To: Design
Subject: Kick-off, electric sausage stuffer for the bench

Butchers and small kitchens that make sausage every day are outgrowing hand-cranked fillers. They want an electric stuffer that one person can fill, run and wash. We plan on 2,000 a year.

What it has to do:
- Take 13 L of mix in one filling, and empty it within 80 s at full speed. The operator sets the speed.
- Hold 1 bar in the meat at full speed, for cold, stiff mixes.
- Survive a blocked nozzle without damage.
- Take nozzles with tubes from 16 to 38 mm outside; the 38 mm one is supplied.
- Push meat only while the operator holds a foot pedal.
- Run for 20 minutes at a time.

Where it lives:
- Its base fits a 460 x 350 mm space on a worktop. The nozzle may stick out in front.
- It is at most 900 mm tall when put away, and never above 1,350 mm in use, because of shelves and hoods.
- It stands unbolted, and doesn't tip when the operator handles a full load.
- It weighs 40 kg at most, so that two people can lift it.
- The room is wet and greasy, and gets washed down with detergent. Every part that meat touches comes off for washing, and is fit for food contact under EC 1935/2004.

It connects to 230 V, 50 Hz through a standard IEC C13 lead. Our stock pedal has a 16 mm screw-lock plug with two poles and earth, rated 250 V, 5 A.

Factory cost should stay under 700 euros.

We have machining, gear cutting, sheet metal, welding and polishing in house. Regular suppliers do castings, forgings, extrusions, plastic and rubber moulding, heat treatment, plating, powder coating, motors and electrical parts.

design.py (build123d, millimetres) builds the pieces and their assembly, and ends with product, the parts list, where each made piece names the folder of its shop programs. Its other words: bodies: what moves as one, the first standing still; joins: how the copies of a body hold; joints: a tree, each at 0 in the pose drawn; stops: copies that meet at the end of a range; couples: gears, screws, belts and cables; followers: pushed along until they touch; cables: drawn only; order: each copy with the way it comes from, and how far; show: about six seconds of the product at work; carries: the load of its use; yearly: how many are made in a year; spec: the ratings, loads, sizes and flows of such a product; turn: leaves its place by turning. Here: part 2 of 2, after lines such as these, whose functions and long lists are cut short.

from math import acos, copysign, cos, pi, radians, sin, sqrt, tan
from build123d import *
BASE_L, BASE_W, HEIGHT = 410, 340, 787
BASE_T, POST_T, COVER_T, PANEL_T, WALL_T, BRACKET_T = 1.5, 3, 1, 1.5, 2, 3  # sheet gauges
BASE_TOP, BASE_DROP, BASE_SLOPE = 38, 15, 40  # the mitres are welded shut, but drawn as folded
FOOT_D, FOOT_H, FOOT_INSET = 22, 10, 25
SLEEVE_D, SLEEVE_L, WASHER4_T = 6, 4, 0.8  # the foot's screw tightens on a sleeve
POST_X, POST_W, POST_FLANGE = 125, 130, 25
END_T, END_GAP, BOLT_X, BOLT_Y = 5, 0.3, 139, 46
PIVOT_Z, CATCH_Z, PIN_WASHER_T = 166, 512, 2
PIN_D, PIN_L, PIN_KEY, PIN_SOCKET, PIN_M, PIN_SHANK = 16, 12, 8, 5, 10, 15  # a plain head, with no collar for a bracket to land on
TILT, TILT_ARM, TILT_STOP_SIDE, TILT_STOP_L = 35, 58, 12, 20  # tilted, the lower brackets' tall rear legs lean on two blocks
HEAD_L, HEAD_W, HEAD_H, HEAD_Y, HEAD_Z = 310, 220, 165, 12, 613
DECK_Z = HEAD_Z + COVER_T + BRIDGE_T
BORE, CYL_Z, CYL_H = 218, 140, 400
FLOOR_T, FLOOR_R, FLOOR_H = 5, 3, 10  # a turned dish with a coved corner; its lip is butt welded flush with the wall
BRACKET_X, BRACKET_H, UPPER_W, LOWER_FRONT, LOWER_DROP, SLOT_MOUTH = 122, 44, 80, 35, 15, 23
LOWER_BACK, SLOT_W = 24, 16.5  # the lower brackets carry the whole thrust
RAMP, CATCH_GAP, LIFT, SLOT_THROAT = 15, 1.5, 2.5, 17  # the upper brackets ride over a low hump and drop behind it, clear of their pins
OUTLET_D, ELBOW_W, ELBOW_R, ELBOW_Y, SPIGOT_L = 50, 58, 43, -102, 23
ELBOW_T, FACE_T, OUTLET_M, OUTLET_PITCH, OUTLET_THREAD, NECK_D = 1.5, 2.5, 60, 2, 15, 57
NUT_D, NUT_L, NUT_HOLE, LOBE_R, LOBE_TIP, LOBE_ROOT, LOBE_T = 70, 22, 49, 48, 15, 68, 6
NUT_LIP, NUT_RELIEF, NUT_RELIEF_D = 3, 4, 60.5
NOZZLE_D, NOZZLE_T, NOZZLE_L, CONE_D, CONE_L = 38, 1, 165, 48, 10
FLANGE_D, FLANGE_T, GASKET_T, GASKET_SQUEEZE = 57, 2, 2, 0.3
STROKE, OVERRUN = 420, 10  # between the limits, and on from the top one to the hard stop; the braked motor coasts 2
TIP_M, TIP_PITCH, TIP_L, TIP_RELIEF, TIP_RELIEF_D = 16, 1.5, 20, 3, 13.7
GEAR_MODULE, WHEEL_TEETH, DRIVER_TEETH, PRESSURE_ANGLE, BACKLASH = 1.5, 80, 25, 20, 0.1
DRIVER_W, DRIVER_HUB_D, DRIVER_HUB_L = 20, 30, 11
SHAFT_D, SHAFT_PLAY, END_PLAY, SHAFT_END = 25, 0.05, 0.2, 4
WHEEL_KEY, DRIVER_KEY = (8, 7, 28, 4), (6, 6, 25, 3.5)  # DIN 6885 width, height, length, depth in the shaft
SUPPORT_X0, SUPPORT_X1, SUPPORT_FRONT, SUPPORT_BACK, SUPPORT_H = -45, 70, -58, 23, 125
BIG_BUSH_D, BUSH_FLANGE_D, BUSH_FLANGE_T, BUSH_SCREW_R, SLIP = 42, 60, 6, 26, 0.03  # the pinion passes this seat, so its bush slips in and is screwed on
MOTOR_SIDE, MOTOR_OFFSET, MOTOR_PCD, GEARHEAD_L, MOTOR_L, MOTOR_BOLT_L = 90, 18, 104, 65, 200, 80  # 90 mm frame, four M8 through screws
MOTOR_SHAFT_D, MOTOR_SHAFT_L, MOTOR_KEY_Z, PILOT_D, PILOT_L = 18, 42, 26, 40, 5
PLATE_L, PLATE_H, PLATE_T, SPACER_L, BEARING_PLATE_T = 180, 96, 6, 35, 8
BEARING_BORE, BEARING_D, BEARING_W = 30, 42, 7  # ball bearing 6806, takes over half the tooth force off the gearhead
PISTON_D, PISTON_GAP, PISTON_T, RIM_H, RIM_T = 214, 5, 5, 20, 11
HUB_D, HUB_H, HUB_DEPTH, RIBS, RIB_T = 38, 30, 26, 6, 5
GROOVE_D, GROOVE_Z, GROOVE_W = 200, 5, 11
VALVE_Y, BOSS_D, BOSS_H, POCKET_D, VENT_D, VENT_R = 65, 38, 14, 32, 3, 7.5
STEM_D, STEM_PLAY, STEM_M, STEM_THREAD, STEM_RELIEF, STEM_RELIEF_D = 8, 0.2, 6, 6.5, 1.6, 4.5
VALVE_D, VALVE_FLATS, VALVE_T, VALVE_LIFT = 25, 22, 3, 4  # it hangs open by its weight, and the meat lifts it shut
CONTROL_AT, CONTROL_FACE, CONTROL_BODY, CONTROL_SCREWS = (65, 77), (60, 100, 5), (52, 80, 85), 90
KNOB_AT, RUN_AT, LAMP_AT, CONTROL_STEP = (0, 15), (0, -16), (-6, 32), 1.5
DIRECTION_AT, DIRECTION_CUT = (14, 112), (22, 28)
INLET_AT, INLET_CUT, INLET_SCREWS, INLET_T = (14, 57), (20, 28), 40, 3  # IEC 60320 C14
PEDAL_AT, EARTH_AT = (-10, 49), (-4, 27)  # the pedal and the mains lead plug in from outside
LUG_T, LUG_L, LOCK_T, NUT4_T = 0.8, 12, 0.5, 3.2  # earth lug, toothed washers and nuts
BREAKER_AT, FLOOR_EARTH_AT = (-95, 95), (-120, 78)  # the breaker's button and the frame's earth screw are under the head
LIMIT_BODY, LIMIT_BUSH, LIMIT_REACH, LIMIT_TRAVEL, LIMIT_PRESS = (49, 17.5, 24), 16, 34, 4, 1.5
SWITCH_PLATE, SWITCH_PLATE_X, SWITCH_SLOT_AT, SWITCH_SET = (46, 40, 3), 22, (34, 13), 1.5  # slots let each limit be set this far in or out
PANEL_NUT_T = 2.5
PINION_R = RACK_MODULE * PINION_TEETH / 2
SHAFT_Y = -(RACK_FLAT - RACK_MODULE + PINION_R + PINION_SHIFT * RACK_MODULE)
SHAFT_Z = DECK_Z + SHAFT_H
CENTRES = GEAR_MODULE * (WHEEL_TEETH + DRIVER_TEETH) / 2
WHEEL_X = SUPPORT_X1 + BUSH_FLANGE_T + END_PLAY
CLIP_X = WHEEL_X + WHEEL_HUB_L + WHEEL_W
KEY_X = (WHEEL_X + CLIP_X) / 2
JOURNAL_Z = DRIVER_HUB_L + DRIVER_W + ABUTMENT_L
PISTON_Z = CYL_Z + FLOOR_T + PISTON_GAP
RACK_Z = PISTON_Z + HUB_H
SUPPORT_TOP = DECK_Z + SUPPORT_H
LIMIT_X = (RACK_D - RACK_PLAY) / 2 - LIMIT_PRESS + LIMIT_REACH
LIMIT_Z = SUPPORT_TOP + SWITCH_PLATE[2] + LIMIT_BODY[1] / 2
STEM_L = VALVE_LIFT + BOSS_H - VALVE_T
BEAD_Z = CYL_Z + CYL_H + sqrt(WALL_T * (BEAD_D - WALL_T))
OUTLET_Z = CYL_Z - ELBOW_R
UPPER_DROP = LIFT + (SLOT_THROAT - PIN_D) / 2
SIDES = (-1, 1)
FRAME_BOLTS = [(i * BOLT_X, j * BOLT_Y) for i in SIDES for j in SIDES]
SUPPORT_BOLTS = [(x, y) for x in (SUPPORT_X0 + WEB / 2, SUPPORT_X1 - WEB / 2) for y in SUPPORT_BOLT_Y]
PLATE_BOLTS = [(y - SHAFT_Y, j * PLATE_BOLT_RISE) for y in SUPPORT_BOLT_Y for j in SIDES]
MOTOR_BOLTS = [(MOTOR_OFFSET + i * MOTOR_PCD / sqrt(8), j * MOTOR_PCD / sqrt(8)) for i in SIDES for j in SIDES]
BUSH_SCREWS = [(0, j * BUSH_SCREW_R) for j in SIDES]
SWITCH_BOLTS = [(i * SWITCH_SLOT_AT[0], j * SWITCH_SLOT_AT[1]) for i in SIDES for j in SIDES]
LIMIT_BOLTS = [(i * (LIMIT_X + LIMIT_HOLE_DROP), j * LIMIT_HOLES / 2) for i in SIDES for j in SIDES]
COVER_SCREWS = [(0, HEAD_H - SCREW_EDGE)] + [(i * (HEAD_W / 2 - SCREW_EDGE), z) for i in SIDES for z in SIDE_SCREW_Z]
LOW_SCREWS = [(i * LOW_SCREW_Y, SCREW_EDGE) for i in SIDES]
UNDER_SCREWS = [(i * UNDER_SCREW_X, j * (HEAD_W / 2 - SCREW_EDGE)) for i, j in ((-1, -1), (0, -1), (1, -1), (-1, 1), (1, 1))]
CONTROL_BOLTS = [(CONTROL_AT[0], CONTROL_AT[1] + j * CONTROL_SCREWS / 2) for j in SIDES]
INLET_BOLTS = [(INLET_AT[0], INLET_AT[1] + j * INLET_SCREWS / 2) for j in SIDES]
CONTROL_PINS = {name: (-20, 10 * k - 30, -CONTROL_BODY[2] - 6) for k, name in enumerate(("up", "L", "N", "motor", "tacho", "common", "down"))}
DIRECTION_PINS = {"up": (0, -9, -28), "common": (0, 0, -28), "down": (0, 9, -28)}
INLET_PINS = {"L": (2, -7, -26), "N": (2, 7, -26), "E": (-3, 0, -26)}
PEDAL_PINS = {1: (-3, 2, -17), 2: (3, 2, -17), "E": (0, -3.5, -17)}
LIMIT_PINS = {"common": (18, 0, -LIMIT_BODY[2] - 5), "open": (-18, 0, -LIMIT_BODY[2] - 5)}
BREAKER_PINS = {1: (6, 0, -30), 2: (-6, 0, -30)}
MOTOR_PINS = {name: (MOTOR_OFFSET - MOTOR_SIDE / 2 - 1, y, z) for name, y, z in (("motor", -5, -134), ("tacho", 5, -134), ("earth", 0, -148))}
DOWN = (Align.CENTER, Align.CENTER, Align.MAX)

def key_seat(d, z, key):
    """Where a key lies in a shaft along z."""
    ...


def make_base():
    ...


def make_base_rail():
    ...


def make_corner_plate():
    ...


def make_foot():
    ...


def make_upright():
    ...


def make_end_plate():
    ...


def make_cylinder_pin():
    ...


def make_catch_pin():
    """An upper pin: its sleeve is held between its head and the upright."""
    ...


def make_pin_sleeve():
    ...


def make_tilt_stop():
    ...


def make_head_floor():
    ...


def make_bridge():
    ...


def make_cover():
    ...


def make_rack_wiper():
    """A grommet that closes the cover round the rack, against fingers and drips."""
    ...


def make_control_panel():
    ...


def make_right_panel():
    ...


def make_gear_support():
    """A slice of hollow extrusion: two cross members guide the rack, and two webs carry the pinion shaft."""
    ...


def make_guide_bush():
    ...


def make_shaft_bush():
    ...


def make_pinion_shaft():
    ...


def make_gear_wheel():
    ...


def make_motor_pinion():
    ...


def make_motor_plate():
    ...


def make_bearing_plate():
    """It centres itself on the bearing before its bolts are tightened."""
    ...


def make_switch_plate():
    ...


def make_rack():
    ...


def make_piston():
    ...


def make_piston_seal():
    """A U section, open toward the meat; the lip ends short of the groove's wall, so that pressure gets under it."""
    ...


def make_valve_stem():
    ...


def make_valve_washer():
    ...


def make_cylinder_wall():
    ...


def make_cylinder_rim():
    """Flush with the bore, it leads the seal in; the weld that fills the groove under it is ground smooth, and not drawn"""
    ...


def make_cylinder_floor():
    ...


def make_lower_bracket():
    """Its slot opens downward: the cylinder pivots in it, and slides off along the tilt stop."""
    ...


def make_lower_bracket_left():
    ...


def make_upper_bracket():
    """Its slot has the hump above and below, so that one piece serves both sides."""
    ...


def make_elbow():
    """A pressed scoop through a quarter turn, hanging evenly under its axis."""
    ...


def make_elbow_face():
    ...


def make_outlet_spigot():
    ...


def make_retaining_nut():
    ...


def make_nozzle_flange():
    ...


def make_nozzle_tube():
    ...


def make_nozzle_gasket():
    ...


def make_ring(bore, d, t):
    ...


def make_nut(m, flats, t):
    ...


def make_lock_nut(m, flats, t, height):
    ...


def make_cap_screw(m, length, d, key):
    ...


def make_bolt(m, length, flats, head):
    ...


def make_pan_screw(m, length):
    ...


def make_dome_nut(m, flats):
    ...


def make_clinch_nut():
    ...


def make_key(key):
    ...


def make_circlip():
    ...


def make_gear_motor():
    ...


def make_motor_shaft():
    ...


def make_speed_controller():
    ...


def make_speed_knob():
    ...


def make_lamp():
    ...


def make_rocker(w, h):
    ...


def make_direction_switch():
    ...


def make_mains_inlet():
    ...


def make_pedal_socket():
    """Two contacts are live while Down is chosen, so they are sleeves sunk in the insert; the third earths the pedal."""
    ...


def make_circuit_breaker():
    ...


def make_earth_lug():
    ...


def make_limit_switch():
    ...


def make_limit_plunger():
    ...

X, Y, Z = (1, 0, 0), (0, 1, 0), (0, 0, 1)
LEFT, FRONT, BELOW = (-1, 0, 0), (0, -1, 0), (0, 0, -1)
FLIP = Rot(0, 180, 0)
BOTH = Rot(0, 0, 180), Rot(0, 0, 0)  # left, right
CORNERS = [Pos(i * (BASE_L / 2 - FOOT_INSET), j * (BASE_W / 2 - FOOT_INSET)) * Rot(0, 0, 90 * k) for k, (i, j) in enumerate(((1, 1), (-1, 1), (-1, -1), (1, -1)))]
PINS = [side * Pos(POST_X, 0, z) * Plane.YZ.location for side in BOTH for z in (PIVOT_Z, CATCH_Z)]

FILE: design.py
TILT_STOPS = [Pos(i * (POST_X - TILT_STOP_SIDE / 2), 0, PIVOT_Z) * Rot(-TILT, 0, 0) * Pos(0, LOWER_BACK + TILT_STOP_SIDE / 2, TILT_ARM + 1) for i in SIDES]
PANELS = [Pos(0, HEAD_Y, HEAD_Z) * side * Plane.YZ.offset(HEAD_L / 2).location for side in BOTH]
PANEL = PANELS[0]

SHAFT = Pos(0, SHAFT_Y, SHAFT_Z) * Plane.YZ.location
MOTOR = SHAFT * Pos(CENTRES, 0, SUPPORT_X1)
BEARING = MOTOR * Pos(0, 0, PLATE_T + SPACER_L)
DRIVER = BEARING * Pos(0, 0, -JOURNAL_Z)
VALVE = Pos(0, VALVE_Y, PISTON_Z + VALVE_T - VALVE_LIFT)
OUTLET = Pos(0, ELBOW_Y, OUTLET_Z) * Plane.XZ.location
NOZZLE = OUTLET * Pos(0, 0, SPIGOT_L + GASKET_T - GASKET_SQUEEZE)
CONTROL, DIRECTION, INLET, PEDAL, EARTH = (PANEL * Pos(*at) for at in (CONTROL_AT, DIRECTION_AT, INLET_AT, PEDAL_AT, EARTH_AT))
KNOB, RUN, LAMP = (CONTROL * Pos(*at, CONTROL_FACE[2]) for at in (KNOB_AT, RUN_AT, LAMP_AT))
BEHIND = Pos(0, 0, -PANEL_T) * FLIP
FLOOR_EARTH = Pos(*FLOOR_EARTH_AT, HEAD_Z)
EARTH_FACES = EARTH * BEHIND * Rot(0, 0, 90), FLOOR_EARTH * Pos(0, 0, COVER_T) * Rot(0, 0, -90)
LUGS = [at * Pos(0, 0, LOCK_T + NUT4_T) for at in EARTH_FACES]
EARTH_SEATS = [*EARTH_FACES, *[at * Pos(0, 0, LUG_T) for at in LUGS]]
BREAKER = Pos(*BREAKER_AT, HEAD_Z + COVER_T) * FLIP
TOP_LIMIT, LOW_LIMIT = (side * Pos(-LIMIT_X, 0, LIMIT_Z) * Plane.YZ.location for side in BOTH)

if __name__ == "__main__":
    corner_plate, foot, upright, end_plate, pin = make_corner_plate(), make_foot(), make_upright(), make_end_plate(), make_cylinder_pin()
    guide_bush, upper_bracket = make_guide_bush(), make_upper_bracket()
    bolt8, nut8, washer8 = {length: make_bolt(8, length, 13, 5.3) for length in (20, 25, 30)}, make_lock_nut(8, 13, 6.8, 9.2), make_ring(8.4, 16, 1.6)
    screw4, clinch = {length: make_pan_screw(4, length) for length in (6, 10, 12, 20)}, make_clinch_nut()
    limit_switch, plunger = make_limit_switch(), make_limit_plunger()
    assembly = Compound(children=[
        Pos(0, 0, BASE_TOP) * make_base(),  # Base-1
        *[side * Pos(BOLT_X, 0, BASE_TOP - BASE_T) * make_base_rail() for side in BOTH],  # Base rail
        *[at * Pos(0, 0, FOOT_H) * corner_plate for at in CORNERS],  # Corner plate
        *[at * foot for at in CORNERS],  # Foot
        *[at * Pos(0, 0, FOOT_H) * FLIP * make_ring(4.3, SLEEVE_D, SLEEVE_L) for at in CORNERS],  # Foot sleeve
        *[at * Pos(0, 0, FOOT_H - SLEEVE_L) * FLIP * make_ring(4.3, 9, WASHER4_T) for at in CORNERS],  # Foot washer
        *[at * Pos(0, 0, FOOT_H - SLEEVE_L - WASHER4_T) * FLIP * screw4[10] for at in CORNERS],  # Foot screw
        *[side * Pos(POST_X, 0, BASE_TOP) * upright for side in BOTH],  # Upright
        *[side * Pos(POST_X + POST_T, 0, z) * end_plate for side in BOTH for z in (BASE_TOP, HEAD_Z - END_T)],  # End plate
        *[at * make_tilt_stop() for at in TILT_STOPS],  # Tilt stop
        *[at * FLIP * pin for at in PINS[::2]],  # Cylinder pin
        *[at * FLIP * make_catch_pin() for at in PINS[1::2]],  # Catch pin
        *[at * FLIP * make_pin_sleeve() for at in PINS[1::2]],  # Pin sleeve
        *[at * Pos(0, 0, POST_T) * make_ring(10.5, 24, PIN_WASHER_T) for at in PINS],  # Pin washer
        *[at * Pos(0, 0, POST_T + PIN_WASHER_T) * make_dome_nut(PIN_M, 16) for at in PINS],  # Dome nut
        *[Pos(*at, BASE_TOP + END_T) * bolt8[20] for at in FRAME_BOLTS],  # Base bolt
        *[Pos(*at, BASE_TOP - 2 * BASE_T) * FLIP * washer8 for at in FRAME_BOLTS],  # Base washer
        *[Pos(*at, BASE_TOP - 2 * BASE_T - 1.6) * FLIP * nut8 for at in FRAME_BOLTS],  # Base nut
        Pos(0, 0, HEAD_Z) * make_head_floor(),  # Head floor-1
        Pos(0, 0, HEAD_Z + COVER_T) * make_bridge(),  # Bridge-1
        *[Pos(*at, DECK_Z) * bolt8[30] for at in FRAME_BOLTS],  # Head bolt
        *[Pos(*at, HEAD_Z - END_T) * FLIP * nut8 for at in FRAME_BOLTS],  # Head nut
        Pos(0, 0, DECK_Z) * make_gear_support(),  # Gear support-1
        *[Pos(*at, HEAD_Z) * FLIP * bolt8[25] for at in SUPPORT_BOLTS],  # Support bolt
        *[at * guide_bush for at in (Pos(0, 0, DECK_Z), Pos(0, 0, SUPPORT_TOP) * FLIP, SHAFT * Pos(0, 0, SUPPORT_X0))],  # Guide bush
        SHAFT * Pos(0, 0, SUPPORT_X1) * FLIP * make_shaft_bush(),  # Shaft bush-1

        *[SHAFT * Pos(*at, SUPPORT_X1 + BUSH_FLANGE_T) * make_cap_screw(4, 16, 7, 3) for at in BUSH_SCREWS],  # Bush screw
        SHAFT * make_pinion_shaft(),  # Pinion shaft-1
        SHAFT * key_seat(SHAFT_D, KEY_X, WHEEL_KEY) * make_key(WHEEL_KEY),  # Wheel key-1
        SHAFT * Pos(0, 0, WHEEL_X) * make_gear_wheel(),  # Gear wheel-1
        SHAFT * Pos(0, 0, CLIP_X) * make_circlip(),  # Circlip-1
        SHAFT * Pos(0, 0, SUPPORT_X1) * make_motor_plate(),  # Motor plate-1
        *[SHAFT * Pos(*at, SUPPORT_X1 + PLATE_T) * bolt8[20] for at in PLATE_BOLTS],  # Plate bolt
        MOTOR * make_gear_motor(),  # Gear motor-1
        MOTOR * make_motor_shaft(),  # Motor shaft-1
        *[MOTOR * Pos(*at, -GEARHEAD_L) * FLIP * make_cap_screw(8, MOTOR_BOLT_L, 13, 6) for at in MOTOR_BOLTS],  # Motor bolt
        *[MOTOR * Pos(*at, PLATE_T) * make_nut(8, 13, SPACER_L) for at in MOTOR_BOLTS],  # Spacer nut
        MOTOR * key_seat(MOTOR_SHAFT_D, MOTOR_KEY_Z, DRIVER_KEY) * make_key(DRIVER_KEY),  # Pinion key-1
        DRIVER * make_motor_pinion(),  # Motor pinion-1
        DRIVER * Pos(0, 0, DRIVER_HUB_L / 2) * Plane.ZX.offset(MOTOR_SHAFT_D / 2 + 6).location * Cylinder(2.5, 6, align=DOWN),  # Set screw-1
        BEARING * make_ring(BEARING_BORE, BEARING_BORE + 3.8, BEARING_W),  # Bearing inner ring-1
        BEARING * make_ring(BEARING_BORE + 3.9, BEARING_D, BEARING_W),  # Bearing outer ring-1
        BEARING * make_bearing_plate(),  # Bearing plate-1
        *[BEARING * Pos(*at, BEARING_PLATE_T) * bolt8[20] for at in MOTOR_BOLTS],  # Spacer bolt
        Pos(0, 0, RACK_Z) * make_rack(),  # Rack-1
        Pos(0, 0, PISTON_Z) * make_piston(),  # Piston-1

        Pos(0, 0, PISTON_Z + GROOVE_Z) * make_piston_seal(),  # Piston seal-1
        VALVE * make_valve_stem(),  # Valve stem-1
        VALVE * make_valve_washer(),  # Valve washer-1
        VALVE * Pos(0, 0, STEM_L) * make_dome_nut(STEM_M, 10),  # Valve nut-1
        Pos(0, 0, CYL_Z + FLOOR_H) * make_cylinder_wall(),  # Cylinder wall-1
        Pos(0, 0, BEAD_Z) * make_cylinder_rim(),  # Cylinder rim-1
        Pos(0, 0, CYL_Z) * make_cylinder_floor(),  # Cylinder floor-1
        Pos(BRACKET_X, 0, PIVOT_Z) * make_lower_bracket(),  # Lower bracket-1
        Pos(-BRACKET_X, 0, PIVOT_Z) * make_lower_bracket_left(),  # Lower bracket left-1
        *[Pos(0, 0, CATCH_Z - UPPER_DROP) * at * upper_bracket for at in (Pos(-BRACKET_X, 0) * FLIP, Pos(BRACKET_X, 0))],  # Upper bracket
        Pos(0, ELBOW_Y + FACE_T, CYL_Z) * Rot(45, 0, 0) * make_elbow(),  # Elbow-1
        OUTLET * make_elbow_face(),  # Elbow face-1
        OUTLET * make_outlet_spigot(),  # Outlet spigot-1
        OUTLET * Pos(0, 0, SPIGOT_L) * make_nozzle_gasket(),  # Nozzle gasket-1
        NOZZLE * make_nozzle_flange(),  # Nozzle flange-1
        NOZZLE * Pos(0, 0, CONE_L) * make_nozzle_tube(),  # Nozzle tube-1
        NOZZLE * Pos(0, 0, FLANGE_T + NUT_LIP) * FLIP * make_retaining_nut(),  # Retaining nut-1
        *[side * Pos(0, 0, SUPPORT_TOP) * make_switch_plate() for side in BOTH],  # Switch plate
        *[Pos(*at, SUPPORT_TOP + SWITCH_PLATE[2]) * screw4[10] for at in SWITCH_BOLTS],  # Plate screw
        *[at * limit_switch for at in (LOW_LIMIT, TOP_LIMIT)],  # Limit switch
        *[at * plunger for at in (LOW_LIMIT, TOP_LIMIT * Pos(0, 0, -LIMIT_PRESS))],  # Limit plunger
        *[Pos(*at, LIMIT_Z + LIMIT_BODY[1] / 2) * screw4[20] for at in LIMIT_BOLTS],  # Switch screw
        BREAKER * make_circuit_breaker(),  # Circuit breaker-1
        BREAKER * Pos(0, 0, COVER_T) * make_nut(12, 14, PANEL_NUT_T),  # Panel nut-1
        Pos(0, HEAD_Y, HEAD_Z) * make_cover(),  # Cover-1
        Pos(0, 0, HEAD_Z + HEAD_H) * make_rack_wiper(),  # Rack wiper-1
        *[panel * Pos(*at, -COVER_T) * BEHIND * clinch for panel in PANELS for at in COVER_SCREWS + LOW_SCREWS],  # Clinch nut
        *[Pos(x, HEAD_Y + y, HEAD_Z + 2 * COVER_T) * clinch for x, y in UNDER_SCREWS],  # Clinch nut
        *[panel * Pos(*at) * screw4[6] for panel in PANELS for at in COVER_SCREWS + LOW_SCREWS],  # Cover screw
        *[Pos(x, HEAD_Y + y, HEAD_Z) * FLIP * screw4[6] for x, y in UNDER_SCREWS],  # Cover screw
        PANELS[1] * make_right_panel(),  # Right panel-1
        PANEL * make_control_panel(),  # Control panel-1
        CONTROL * make_speed_controller(),  # Speed controller-1
        KNOB * make_speed_knob(),  # Speed knob-1
        RUN * make_rocker(11, 17),  # Run rocker-1
        LAMP * make_lamp(),  # Power lamp-1
        *[PANEL * Pos(*at, CONTROL_FACE[2] - CONTROL_STEP) * screw4[12] for at in CONTROL_BOLTS],  # Controller screw
        *[PANEL * Pos(*at) * BEHIND * make_lock_nut(4, 7, NUT4_T, 5) for at in CONTROL_BOLTS],  # Controller nut
        DIRECTION * make_direction_switch(),  # Direction switch-1
        DIRECTION * Pos(0, 0, 1) * make_rocker(18, 23),  # Direction rocker-1
        INLET * make_mains_inlet(),  # Mains inlet-1
        *[PANEL * Pos(*at, INLET_T) * make_pan_screw(3, 10) for at in INLET_BOLTS],  # Inlet screw
        *[PANEL * Pos(*at) * BEHIND * make_lock_nut(3, 5.5, 2.4, 4) for at in INLET_BOLTS],  # Inlet nut
        PEDAL * make_pedal_socket(),  # Pedal socket-1
        PEDAL * BEHIND * make_nut(16, 19, 3),  # Socket nut-1
        *[at * screw4[12] for at in (EARTH, FLOOR_EARTH * FLIP)],  # Earth screw
        *[at * make_ring(4.3, 8, LOCK_T) for at in EARTH_SEATS],  # Toothed washer
        *[at * Pos(0, 0, LOCK_T) * make_nut(4, 7, NUT4_T) for at in EARTH_SEATS],  # Earth nut
        *[at * make_earth_lug() for at in LUGS],  # Earth lug
    ])


# ---- Product

def point(place, local=(0, 0, 0)):
    return list((place * Pos(*local)).position)


def copies(name, *numbers):
    return [f"{name}-{k}" for k in numbers or (1, 2, 3, 4)]


def put(names, way=None, travel=40, **more):
    return {"put": [names] if isinstance(names, str) else names, **({"from": way, "travel": travel} if way else {}), **more}


def group(name, *steps):
    return {"group": name, "steps": list(steps)}


def made(material, finish, *names, **more):
    return {name: {"folder": name.lower().replace(" ", "_"), "material": material, "finish": finish, **more} for name in names}


def bought(kind, *names, finish="stainless steel", **more):
    return {name: {"bought": kind, "finish": finish, **more} for name in names}


def thread(male, d, pitch, z0, z1, places=((0, 0),)):
    return [{"male": male, "d": d, "pitch": pitch, "from": [*at, z0], "to": [*at, z1]} for at in places]


def wire(colour, *stations, d=2.2):
    return {"d": d, "finish": f"{colour} plastic", "through": [["frame", at, way] for at, way in stations]}


def into_controller(name):
    end = CONTROL * Pos(*CONTROL_PINS[name])
    return (point(end, (-11, 0, -10)), FRONT), (point(end), LEFT)


def earth_stud(k, outside, inside):
    stack = f"Toothed washer-{k}", f"Earth nut-{k}", f"Earth lug-{k}", f"Toothed washer-{k + 2}", f"Earth nut-{k + 2}"
    return put(f"Earth screw-{k}", outside), *[put(name, inside) for name in stack]


def joint(name, kind, on, moves, at, axis, span, **more):
    return {"name": name, "type": kind, "on": on, "moves": moves, "at": at, "axis": axis, "range": span, **more}


SS304, PLASTIC = "stainless steel 304", {"finish": "black plastic", "material": "PA6 V0"}
GEAR_MOTOR = "reversible induction gear motor 230 V 40 W with friction brake, tachogenerator and thermal protector, 90 mm frame, 120:1, 11 rpm, 30 Nm, 60 Nm peak"
CONTROLLER = "panel speed controller 230 V 40 W with run capacitor, knob, run switch and lamp, 60 x 100"
DIRECTION_SWITCH = "snap-in rocker switch on-off-on 250 V 15 A"
LIMIT_SWITCH = "roller plunger limit switch 250 V 15 A, two side holes for M4"
RACK_RATE = radians(PINION_R)  # mm of stroke a degree of the pinion
RATIO = DRIVER_TEETH / WHEEL_TEETH
MOTOR_TURN, MOTOR_LOW, MOTOR_HIGH = (mm / RACK_RATE / RATIO for mm in (STROKE, -PISTON_GAP, STROKE + OVERRUN))
BRACKETS = ["Lower bracket left-1", "Upper bracket-1", "Lower bracket-1", "Upper bracket-2"]
PANEL_LUG, FLOOR_LUG = (point(at, (0, LUG_L, LUG_T / 2)) for at in LUGS)

product = {
    "name": "Vertical electric sausage stuffer, 15 L",
    "yearly": 2000,
    "pieces": {
        **made(SS304, "polished stainless steel", "Base", "Upright", "Cover", "Control panel", "Right panel", "Cylinder wall", "Cylinder rim", "Cylinder floor",
               "Lower bracket", "Lower bracket left", "Upper bracket", "Elbow", "Elbow face", "Nozzle flange", "Nozzle tube", "End plate", "Tilt stop", "Head floor"),
        **made(SS304, "stainless steel", "Base rail", "Corner plate", "Switch plate", "Valve stem"),
        **made(SS304, "stainless steel", "Cylinder pin", "Catch pin", threads=thread(True, PIN_M, 1.5, -1.5, -PIN_SHANK)),
        **made("stainless steel 420", "stainless steel", "Rack", threads=thread(True, TIP_M, TIP_PITCH, -TIP_RELIEF, -TIP_L)),
        **made(SS304, "polished stainless steel", "Outlet spigot", threads=thread(True, OUTLET_M, OUTLET_PITCH, SPIGOT_L - OUTLET_THREAD, SPIGOT_L)),
        **made(SS304, "polished stainless steel", "Retaining nut", threads=thread(False, OUTLET_M, OUTLET_PITCH, NUT_LIP + NUT_RELIEF, NUT_L)),
        **made("aluminium 6061-T6", "anodised aluminium", "Piston", threads=thread(False, TIP_M, TIP_PITCH, HUB_H, HUB_H - TIP_L - 2 * TIP_PITCH)),
        **made("aluminium 6061-T6", "aluminium", "Gear support", "Bearing plate"),
        **made("structural steel S355", "zinc steel", "Bridge", "Motor plate"),
        **made("phosphor bronze", "bronze", "Guide bush", "Shaft bush"),
        **made("alloy steel 42CrMo4", "blackened steel", "Pinion shaft", "Motor pinion"),
        **made("steel C45", "blackened steel", "Gear wheel"),
        **made("silicone", "white silicone", "Piston seal", "Nozzle gasket", "Valve washer", "Rack wiper"),
        **made("rubber NBR", "black rubber", "Foot"),
        **made("POM", "white plastic", "Pin sleeve"),
        **bought("ISO4017 M8x20", "Base bolt", "Plate bolt", "Spacer bolt"),
        **bought("ISO4017 M8x25", "Support bolt"),
        **bought("ISO4017 M8x30", "Head bolt"),
        **bought("ISO4762 M8x80", "Motor bolt"),
        **bought("ISO4762 M4x16", "Bush screw"),
        **bought("ISO7040 M8", "Base nut", "Head nut"),
        **bought("ISO10511 M4", "Controller nut"),
        **bought("ISO10511 M3", "Inlet nut"),
        **bought("ISO4032 M4", "Earth nut"),
        **bought("ISO7089 M8", "Base washer"),
        **bought("ISO7089 M4", "Foot washer"),
        **bought("ISO7045 M4x6", "Cover screw"),
        **bought("ISO7045 M4x10", "Foot screw", "Plate screw"),
        **bought("ISO7045 M4x12", "Earth screw", "Controller screw"),
        **bought("ISO7045 M4x20", "Switch screw"),
        **bought("ISO7045 M3x10", "Inlet screw"),
        **bought("ISO4026 M5x6", "Set screw"),
        **bought("DIN1587 M10", "Dome nut"),
        **bought("DIN1587 M6", "Valve nut"),
        **bought("CLINCH M4", "Clinch nut"),  # the hardened grade for stainless sheet
        **bought("hexagon spacer nut M8 x 35", "Spacer nut", finish="zinc steel", material="steel", threads=thread(False, 8, 1.25, 0, SPACER_L)),
        **bought("ball bearing 6806-2RS, 30 x 42 x 7", "Bearing inner ring", "Bearing outer ring", finish="steel", material="bearing steel 100Cr6"),
        **bought("spacer sleeve 4.3 x 6 x 4", "Foot sleeve", material=SS304),
        **bought("washer BS 4320 form C, 10.5 x 24 x 2", "Pin washer", material=SS304),
        **bought("toothed lock washer DIN 6797 A 4.3", "Toothed washer", material="stainless spring steel 301"),
        **bought("parallel key DIN 6885 A 8 x 7 x 28", "Wheel key", finish="steel", material="steel C45"),
        **bought("parallel key DIN 6885 A 6 x 6 x 25", "Pinion key", finish="steel", material="steel C45"),
        **bought("circlip DIN 471 25 x 1.2", "Circlip", finish="blackened steel", material="spring steel", flexible=True),
        **bought("panel nut M12 x 1", "Panel nut", material="brass", threads=thread(False, 12, 1, 0, PANEL_NUT_T)),
        **bought("panel nut M16 x 1", "Socket nut", material="brass", threads=thread(False, 16, 1, 0, 3)),
        **bought("crimp ring terminal M4", "Earth lug", finish="brass", material="brass"),
        **bought(GEAR_MOTOR, "Gear motor", finish="grey paint", material="aluminium", grams=4100),
        **bought(GEAR_MOTOR, "Motor shaft", finish="steel", material="steel"),
        **bought(CONTROLLER, "Speed controller", grams=250, **PLASTIC),
        **bought(CONTROLLER, "Speed knob", "Run rocker", **PLASTIC),
        **bought(CONTROLLER, "Power lamp", finish="red plastic", material="PC"),
        **bought(DIRECTION_SWITCH, "Direction switch", "Direction rocker", **PLASTIC),
        **bought(LIMIT_SWITCH, "Limit switch", **PLASTIC),
        **bought(LIMIT_SWITCH, "Limit plunger", material=SS304),
        **bought("mains inlet IEC 60320 C14 250 V 10 A", "Mains inlet", **PLASTIC),
        **bought("push-to-reset overcurrent circuit breaker 250 V 0.5 A, M12 x 1 bush", "Circuit breaker", threads=thread(True, 12, 1, 0, 7), **PLASTIC),
        **bought("screw-lock socket with two female contacts and earth, 16 mm, 250 V 5 A", "Pedal socket", finish="chrome", material="zinc", threads=thread(True, 16, 1, 0, -10)),
    },
    # For washing, piston and valve nut unscrew, and nozzle and gasket come off with the nut; here they stay in their bodies
    "bodies": {
        "frame": ["Base-1"],
        "rotor": ["Motor shaft-1", "Pinion key-1", "Motor pinion-1", "Set screw-1", "Bearing inner ring-1"],
        "shaft": ["Pinion shaft-1", "Wheel key-1", "Gear wheel-1", "Circlip-1"],
        "ram": ["Rack-1", "Piston-1", "Piston seal-1"],
        "valve": ["Valve stem-1", "Valve washer-1", "Valve nut-1"],
        "cylinder": ["Cylinder wall-1", "Cylinder rim-1", "Cylinder floor-1", *BRACKETS,
                     "Elbow-1", "Elbow face-1", "Outlet spigot-1", "Nozzle gasket-1", "Nozzle flange-1", "Nozzle tube-1"],
        "nut": ["Retaining nut-1"],
        "low plunger": ["Limit plunger-1"],
        "top plunger": ["Limit plunger-2"],
        "knob": ["Speed knob-1"],
        "run rocker": ["Run rocker-1"],
        "direction rocker": ["Direction rocker-1"],
    },
    # Screws in support, spacer nuts, motor pinion and corner plates also get thread locker
    "joins": [
        # TIG welds; brackets and tilt stops are welded in jigs that locate on the pins' places
        *[[name, "Base-1", "weld"] for name in copies("Corner plate") + copies("Base rail", 1, 2)],
        *[[f"End plate-{k}", f"Upright-{(k + 1) // 2}", "weld"] for k in (1, 2, 3, 4)],
        *[[f"Tilt stop-{k}", f"Upright-{k}", "weld"] for k in (1, 2)],
        *[[name, "Cylinder wall-1", "weld"] for name in ("Cylinder rim-1", "Cylinder floor-1", *BRACKETS)],
        ["Elbow-1", "Cylinder floor-1", "weld"],
        *[[name, "Elbow face-1", "weld"] for name in ("Elbow-1", "Outlet spigot-1", "Cylinder floor-1")],
        ["Nozzle tube-1", "Nozzle flange-1", "weld"],
        # Retaining compound
        ["Bearing inner ring-1", "Motor pinion-1", "glue"],
        # Pressed and snapped
        *[[name, "Gear support-1", "press"] for name in copies("Guide bush", 1, 2, 3)],
        *[[f"Clinch nut-{k}", "Head floor-1" if k in (6, 7, 13, 14) else "Cover-1", "press"] for k in range(1, 20)],
        ["Rack wiper-1", "Cover-1", "snap"],
        ["Power lamp-1", "Speed controller-1", "press"],  # it comes fitted in the bought controller
        ["Direction switch-1", "Control panel-1", "snap"],
    ],

    "joints": [
        # The motor's friction brake stops it within six turns, and holds rack and piston
        joint("motor", "hinge", "frame", "rotor", point(MOTOR), LEFT, [MOTOR_LOW, MOTOR_HIGH], holds_by=["Gear motor-1", "Motor shaft-1"]),
        joint("pinion", "hinge", "frame", "shaft", point(SHAFT), X, [MOTOR_LOW * RATIO, MOTOR_HIGH * RATIO]),
        joint("stroke", "slide", "frame", "ram", [0, 0, SHAFT_Z], Z, [-PISTON_GAP, STROKE + OVERRUN]),
        joint("vent", "slide", "ram", "valve", point(VALVE), Z, [0, VALVE_LIFT], holds_by="load"),
        # The slide is the lift over the upper brackets' humps; tilted, the cylinder draws right off its lower pins
        joint("hang", "turn-slide", "frame", "cylinder", [0, 0, PIVOT_Z], Z, {"slide": [0, LIFT], "turn": [0, TILT]}, about=LEFT,
              after={"motor": MOTOR_TURN}, lifts_off=True, holds_by="hand"),
        joint("unscrew", "screw", "cylinder", "nut", point(NOZZLE), FRONT, [0, 360 * (OUTLET_THREAD + 1) / OUTLET_PITCH], pitch=OUTLET_PITCH, comes_out=True),
        joint("low limit", "slide", "frame", "low plunger", point(LOW_LIMIT), X, [-LIMIT_TRAVEL, 0]),
        joint("top limit", "slide", "frame", "top plunger", point(TOP_LIMIT), LEFT, [LIMIT_PRESS - LIMIT_TRAVEL, LIMIT_PRESS]),
        joint("speed", "hinge", "frame", "knob", point(KNOB), X, [-135, 135], holds_by=["Speed controller-1", "Speed knob-1"]),
        joint("run", "hinge", "frame", "run rocker", point(RUN), Y, [-12, 12], holds_by=["Speed controller-1", "Run rocker-1"]),
        joint("direction", "hinge", "frame", "direction rocker", point(DIRECTION, (0, 0, 1)), Y, [-12, 12], holds_by=["Direction switch-1", "Direction rocker-1"]),
    ],
    "stops": [
        {"joint": "stroke", "at": -PISTON_GAP, "between": ["Piston-1", "Cylinder floor-1"]},
        {"joint": "stroke", "at": STROKE + OVERRUN, "between": ["Rack-1", "Bridge-1"]},
        {"joint": "vent", "at": 0, "between": ["Valve nut-1", "Piston-1"]},
        {"joint": "vent", "at": VALVE_LIFT, "between": ["Valve washer-1", "Piston-1"]},
        {"joint": "hang.turn", "at": TILT, "between": ["Lower bracket-1", "Tilt stop-2"]},
    ],
    "couples": [
        {"follows": "pinion", "drive": "motor", "ratio": RATIO, "between": ["Gear wheel-1", "Motor pinion-1"]},
        {"follows": "stroke", "drive": "pinion", "ratio": RACK_RATE, "between": ["Rack-1", "Pinion shaft-1"]},
    ],
    "followers": [
        {"joint": "hang.slide", "between": ["Upper bracket-1", "Pin sleeve-1"], "toward": -1},
        {"joint": "low limit", "between": ["Limit plunger-1", "Rack-1"], "toward": 1},
        {"joint": "top limit", "between": ["Limit plunger-2", "Rack-1"], "toward": 1},
        {"joint": "vent", "between": ["Valve stem-1", "Cylinder floor-1"], "toward": -1},
    ],

    # The wires are tied in a loom, with 150 of slack for taking off the control panel; they are drawn direct
    "cables": [
        wire("brown", (point(INLET, INLET_PINS["L"]), X), ((-120, -10, 652), BELOW), ((-135, 0, 634), Y), ((-135, 60, 636), Y), (point(BREAKER, BREAKER_PINS[1]), X)),
        wire("brown", (point(BREAKER, BREAKER_PINS[2]), X), ((-60, 55, 636), FRONT), ((-52, 5, 668), FRONT), *into_controller("L")),
        wire("blue", (point(INLET, INLET_PINS["N"]), X), ((-70, -8, 680), X), *into_controller("N")),
        wire("green and yellow", (point(INLET, INLET_PINS["E"]), X), ((-112, -9, 670), FRONT), ((-135, -18, 648), LEFT), (PANEL_LUG, Y)),
        wire("green and yellow", (point(INLET, INLET_PINS["E"]), X), ((-108, 12, 660), Y), ((-104, 34, 644), Y), ((-96, 66, 626), Y), (FLOOR_LUG, LEFT)),
        wire("green and yellow", (FLOOR_LUG, X), ((-82, 64, 630), FRONT), ((-78, 32, 648), FRONT), ((-78, 14, 680), Z), (point(MOTOR, MOTOR_PINS["earth"]), Y)),
        # Three cores to the windings, two to the tachogenerator
        wire("black", (point(MOTOR, MOTOR_PINS["motor"]), FRONT), *into_controller("motor"), d=5),
        wire("grey", (point(MOTOR, MOTOR_PINS["tacho"]), FRONT), *into_controller("tacho"), d=3.5),
        wire("black", (point(DIRECTION, DIRECTION_PINS["common"]), X), ((-72, -6, 714), X), *into_controller("common")),
        # The rack holds each limit's contact closed, so a loose switch stops the motor too. Up runs through the top limit
        wire("white", (point(DIRECTION, DIRECTION_PINS["up"]), X), ((-106, 14, 735), Z), ((-80, 44, 765), X), ((62, 44, 765), X), (point(TOP_LIMIT, LIMIT_PINS["open"]), FRONT)),
        wire("white", (point(TOP_LIMIT, LIMIT_PINS["common"]), FRONT), ((62, -36, 765), LEFT), ((-36, -38, 763), LEFT), ((-55, -24, 700), BELOW), *into_controller("up")),
        # Down runs only while the pedal is held, and through the low limit; the rocker's middle is off
        wire("red", (point(DIRECTION, DIRECTION_PINS["down"]), X), ((-110, 12, 705), BELOW), (point(PEDAL, PEDAL_PINS[1]), LEFT)),
        wire("red", (point(PEDAL, PEDAL_PINS[2]), X), ((-96, 18, 695), Z), ((-98, 18, 742), Z), (point(LOW_LIMIT, LIMIT_PINS["common"]), X)),
        wire("red", (point(LOW_LIMIT, LIMIT_PINS["open"]), LEFT), ((-92, -16, 744), BELOW), ((-68, -11, 724), X), *into_controller("down")),
        wire("green and yellow", (point(PEDAL, PEDAL_PINS["E"]), X), ((-122, 4, 646), FRONT), ((-138, -14, 642), LEFT), (PANEL_LUG, Y)),
    ],
    "order": [
        put("Base-1"),
        put(copies("Base rail", 1, 2), BELOW), *[put(copies(name), BELOW) for name in ("Corner plate", "Foot", "Foot sleeve", "Foot washer", "Foot screw")],
        *[group(f"catch pin {k}", put(f"Catch pin-{k}"), put(f"Pin sleeve-{k}", out)) for k, out in ((1, LEFT), (2, X))],
        *[group(f"upright {k}", put(f"Upright-{k}"), put(copies("End plate", *pair), out), put(f"Tilt stop-{k}", inward), put(f"Cylinder pin-{k}", inward), put(f"@catch pin {k}", inward),
                put(copies("Pin washer", *pair), out), put(copies("Dome nut", *pair), out))
          for k, pair, out, inward in ((1, (1, 2), LEFT, X), (2, (3, 4), X, LEFT))],
        group("valve", put("Valve stem-1"), put("Valve washer-1", Z)),
        group("piston", put("Piston-1"), put("Piston seal-1", BELOW), put("@valve", BELOW), put("Valve nut-1", Z)),
        group("outlet", put("Elbow face-1"), put("Outlet spigot-1", FRONT), put("Elbow-1", Y)),
        group("nozzle", put("Nozzle flange-1"), put("Nozzle tube-1", FRONT), put("Nozzle gasket-1", Y)),
        group("cylinder", put("Cylinder wall-1"), put("Cylinder rim-1", Z), put("Cylinder floor-1", BELOW), put("@outlet", BELOW),
              put(BRACKETS[:2], LEFT), put(BRACKETS[2:], X),
              put("@nozzle", FRONT), put("Retaining nut-1", FRONT, 220)),
        # The cylinder hangs in the loosely bolted frame; the head comes down with its piston, which centres it before the bolts are tightened
        put("@upright 1", Z), put("@cylinder", X), put("@upright 2", X, 100),
        *[put(copies("Base bolt", *pair), path=[[0, 0, 30], [x, 0, 0]]) for pair, x in (((1, 2), -100), ((3, 4), 100))],
        put(copies("Base washer"), BELOW), put(copies("Base nut"), BELOW),
        group("support", put("Gear support-1"), put("Guide bush-1", BELOW), put("Guide bush-2", Z), put("Guide bush-3", LEFT)),
        *[group(f"limit {k}", put(f"Switch plate-{k}"), put([f"Limit switch-{k}", f"Limit plunger-{k}"], Z), put(copies("Switch screw", 2 * k - 1, 2 * k), Z)) for k in (1, 2)],
        group("motor", put("Motor plate-1"), put(["Gear motor-1", "Motor shaft-1"], LEFT, 50), put(copies("Motor bolt"), LEFT, 230), put(copies("Spacer nut"), X),
              put("Pinion key-1", Y, 70)),
        group("motor pinion", put("Motor pinion-1"), put(["Bearing inner ring-1", "Bearing outer ring-1"], X)),
        group("head", put("Head floor-1"), put(copies("Clinch nut", 6, 7), path=[[5, 0, 0], [0, 0, 30]]), put(copies("Clinch nut", 13, 14), path=[[-5, 0, 0], [0, 0, 30]]),
              put("Circuit breaker-1", Z), put("Panel nut-1", BELOW), *earth_stud(2, BELOW, Z), put("Bridge-1", Z),
              put("@support", Z), put(copies("Support bolt"), BELOW), put("Rack-1", BELOW, 180),
              put("Pinion shaft-1", X, 200), put("Shaft bush-1", X, 120), put(copies("Bush screw", 1, 2), X, 100), put("@motor", X, 300), put(copies("Plate bolt"), X, 100),
              put("Wheel key-1", path=[[0, 10, 0], [80, 0, 0]]), put("Gear wheel-1", X, 80), put("Circlip-1", X, 50),
              put("@motor pinion", X, 90), put("Set screw-1", Z, 70), put("Bearing plate-1", X, 60), put(copies("Spacer bolt"), X, 60),
              *[put(f"@limit {k}", path=[[x, 0, 0], [0, 0, 60]]) for k, x in ((1, -4), (2, 4))], put(copies("Plate screw"), Z), put("@piston", BELOW)),
        put("@head", Z, 470), put(copies("Head bolt"), Z),
        *[put(copies("Head nut", *pair), path=[[0, 0, -20], [x, 0, 0]]) for pair, x in (((1, 2), -100), ((3, 4), 100))],
        group("cover", put("Cover-1"), *[put(copies("Clinch nut", *numbers), path=[lift, [0, y, 0], [0, 0, -HEAD_H]]) for numbers, lift, y in (
            ((1, 2, 3), [5, 0, 0], -20), ((4, 5), [5, 0, 0], 20), ((8, 9, 10), [-5, 0, 0], 20), ((11, 12), [-5, 0, 0], -20),
            ((15, 16, 17), [0, 0, 5], 20), ((18, 19), [0, 0, 5], -20))], put("Rack wiper-1", Z)),
        put("@cover", Z, 190), put(copies("Cover screw", *range(15, 20)), BELOW),
        group("controls", put("Control panel-1"),
              *earth_stud(1, LEFT, X),
              put("Pedal socket-1", LEFT), put("Socket nut-1", X),
              put("Mains inlet-1", LEFT), put(copies("Inlet screw", 1, 2), LEFT), put(copies("Inlet nut", 1, 2), X),
              put(["Direction switch-1", "Direction rocker-1"], LEFT),
              put(["Speed controller-1", "Speed knob-1", "Run rocker-1", "Power lamp-1"], LEFT, 100),
              put(copies("Controller screw", 1, 2), LEFT), put(copies("Controller nut", 1, 2), X)),
        put("@controls", LEFT, 100), put(copies("Cover screw", *range(1, 8)), LEFT),
        put("Right panel-1", X), put(copies("Cover screw", *range(8, 15)), X),
    ],
    "show": [
        {"move": {"run": 12, "direction": 12, "speed": 135}, "light": True, "seconds": 0.4},
        {"move": {"motor": MOTOR_TURN}, "seconds": 1.8, "steady": True},
        {"move": {"direction": 0, "hang.turn": TILT}, "seconds": 0.7},
        {"move": {"hang.turn": 0}, "seconds": 0.7},
        {"move": {"direction": -12}, "seconds": 0.2},
        {"move": {"motor": 0}, "seconds": 2.4, "steady": True},
    ],
    "carries": [{"on": ["Cylinder floor-1"], "newtons": 160}],
    "spec": {
        "size": [BASE_L, None, HEIGHT], "grams": 34750, "volts": 230, "watts": 90,
        "work": [{"drive": "motor", "by": "motor", "out": "stroke", "travel": PISTON_GAP + STROKE + OVERRUN, "newtons": 4000, "rated": 30000}],
        "loads": [{"joint": "stroke", "newtons": 6600}, {"in": "Cylinder wall-1", "bar": 1.8}],
        # From the cylinder's floor, past the gasket, into the nozzle's cone; the straight tube goes on at the same clear bore
        "flows": [{"of": "food", "bar": 1.8, "in": [0, ELBOW_Y + ELBOW_R, CYL_Z], "out": point(NOZZLE, (0, 0, CONE_L / 2)), "bore": NOZZLE_D - 2 * NOZZLE_T}],
    },
}
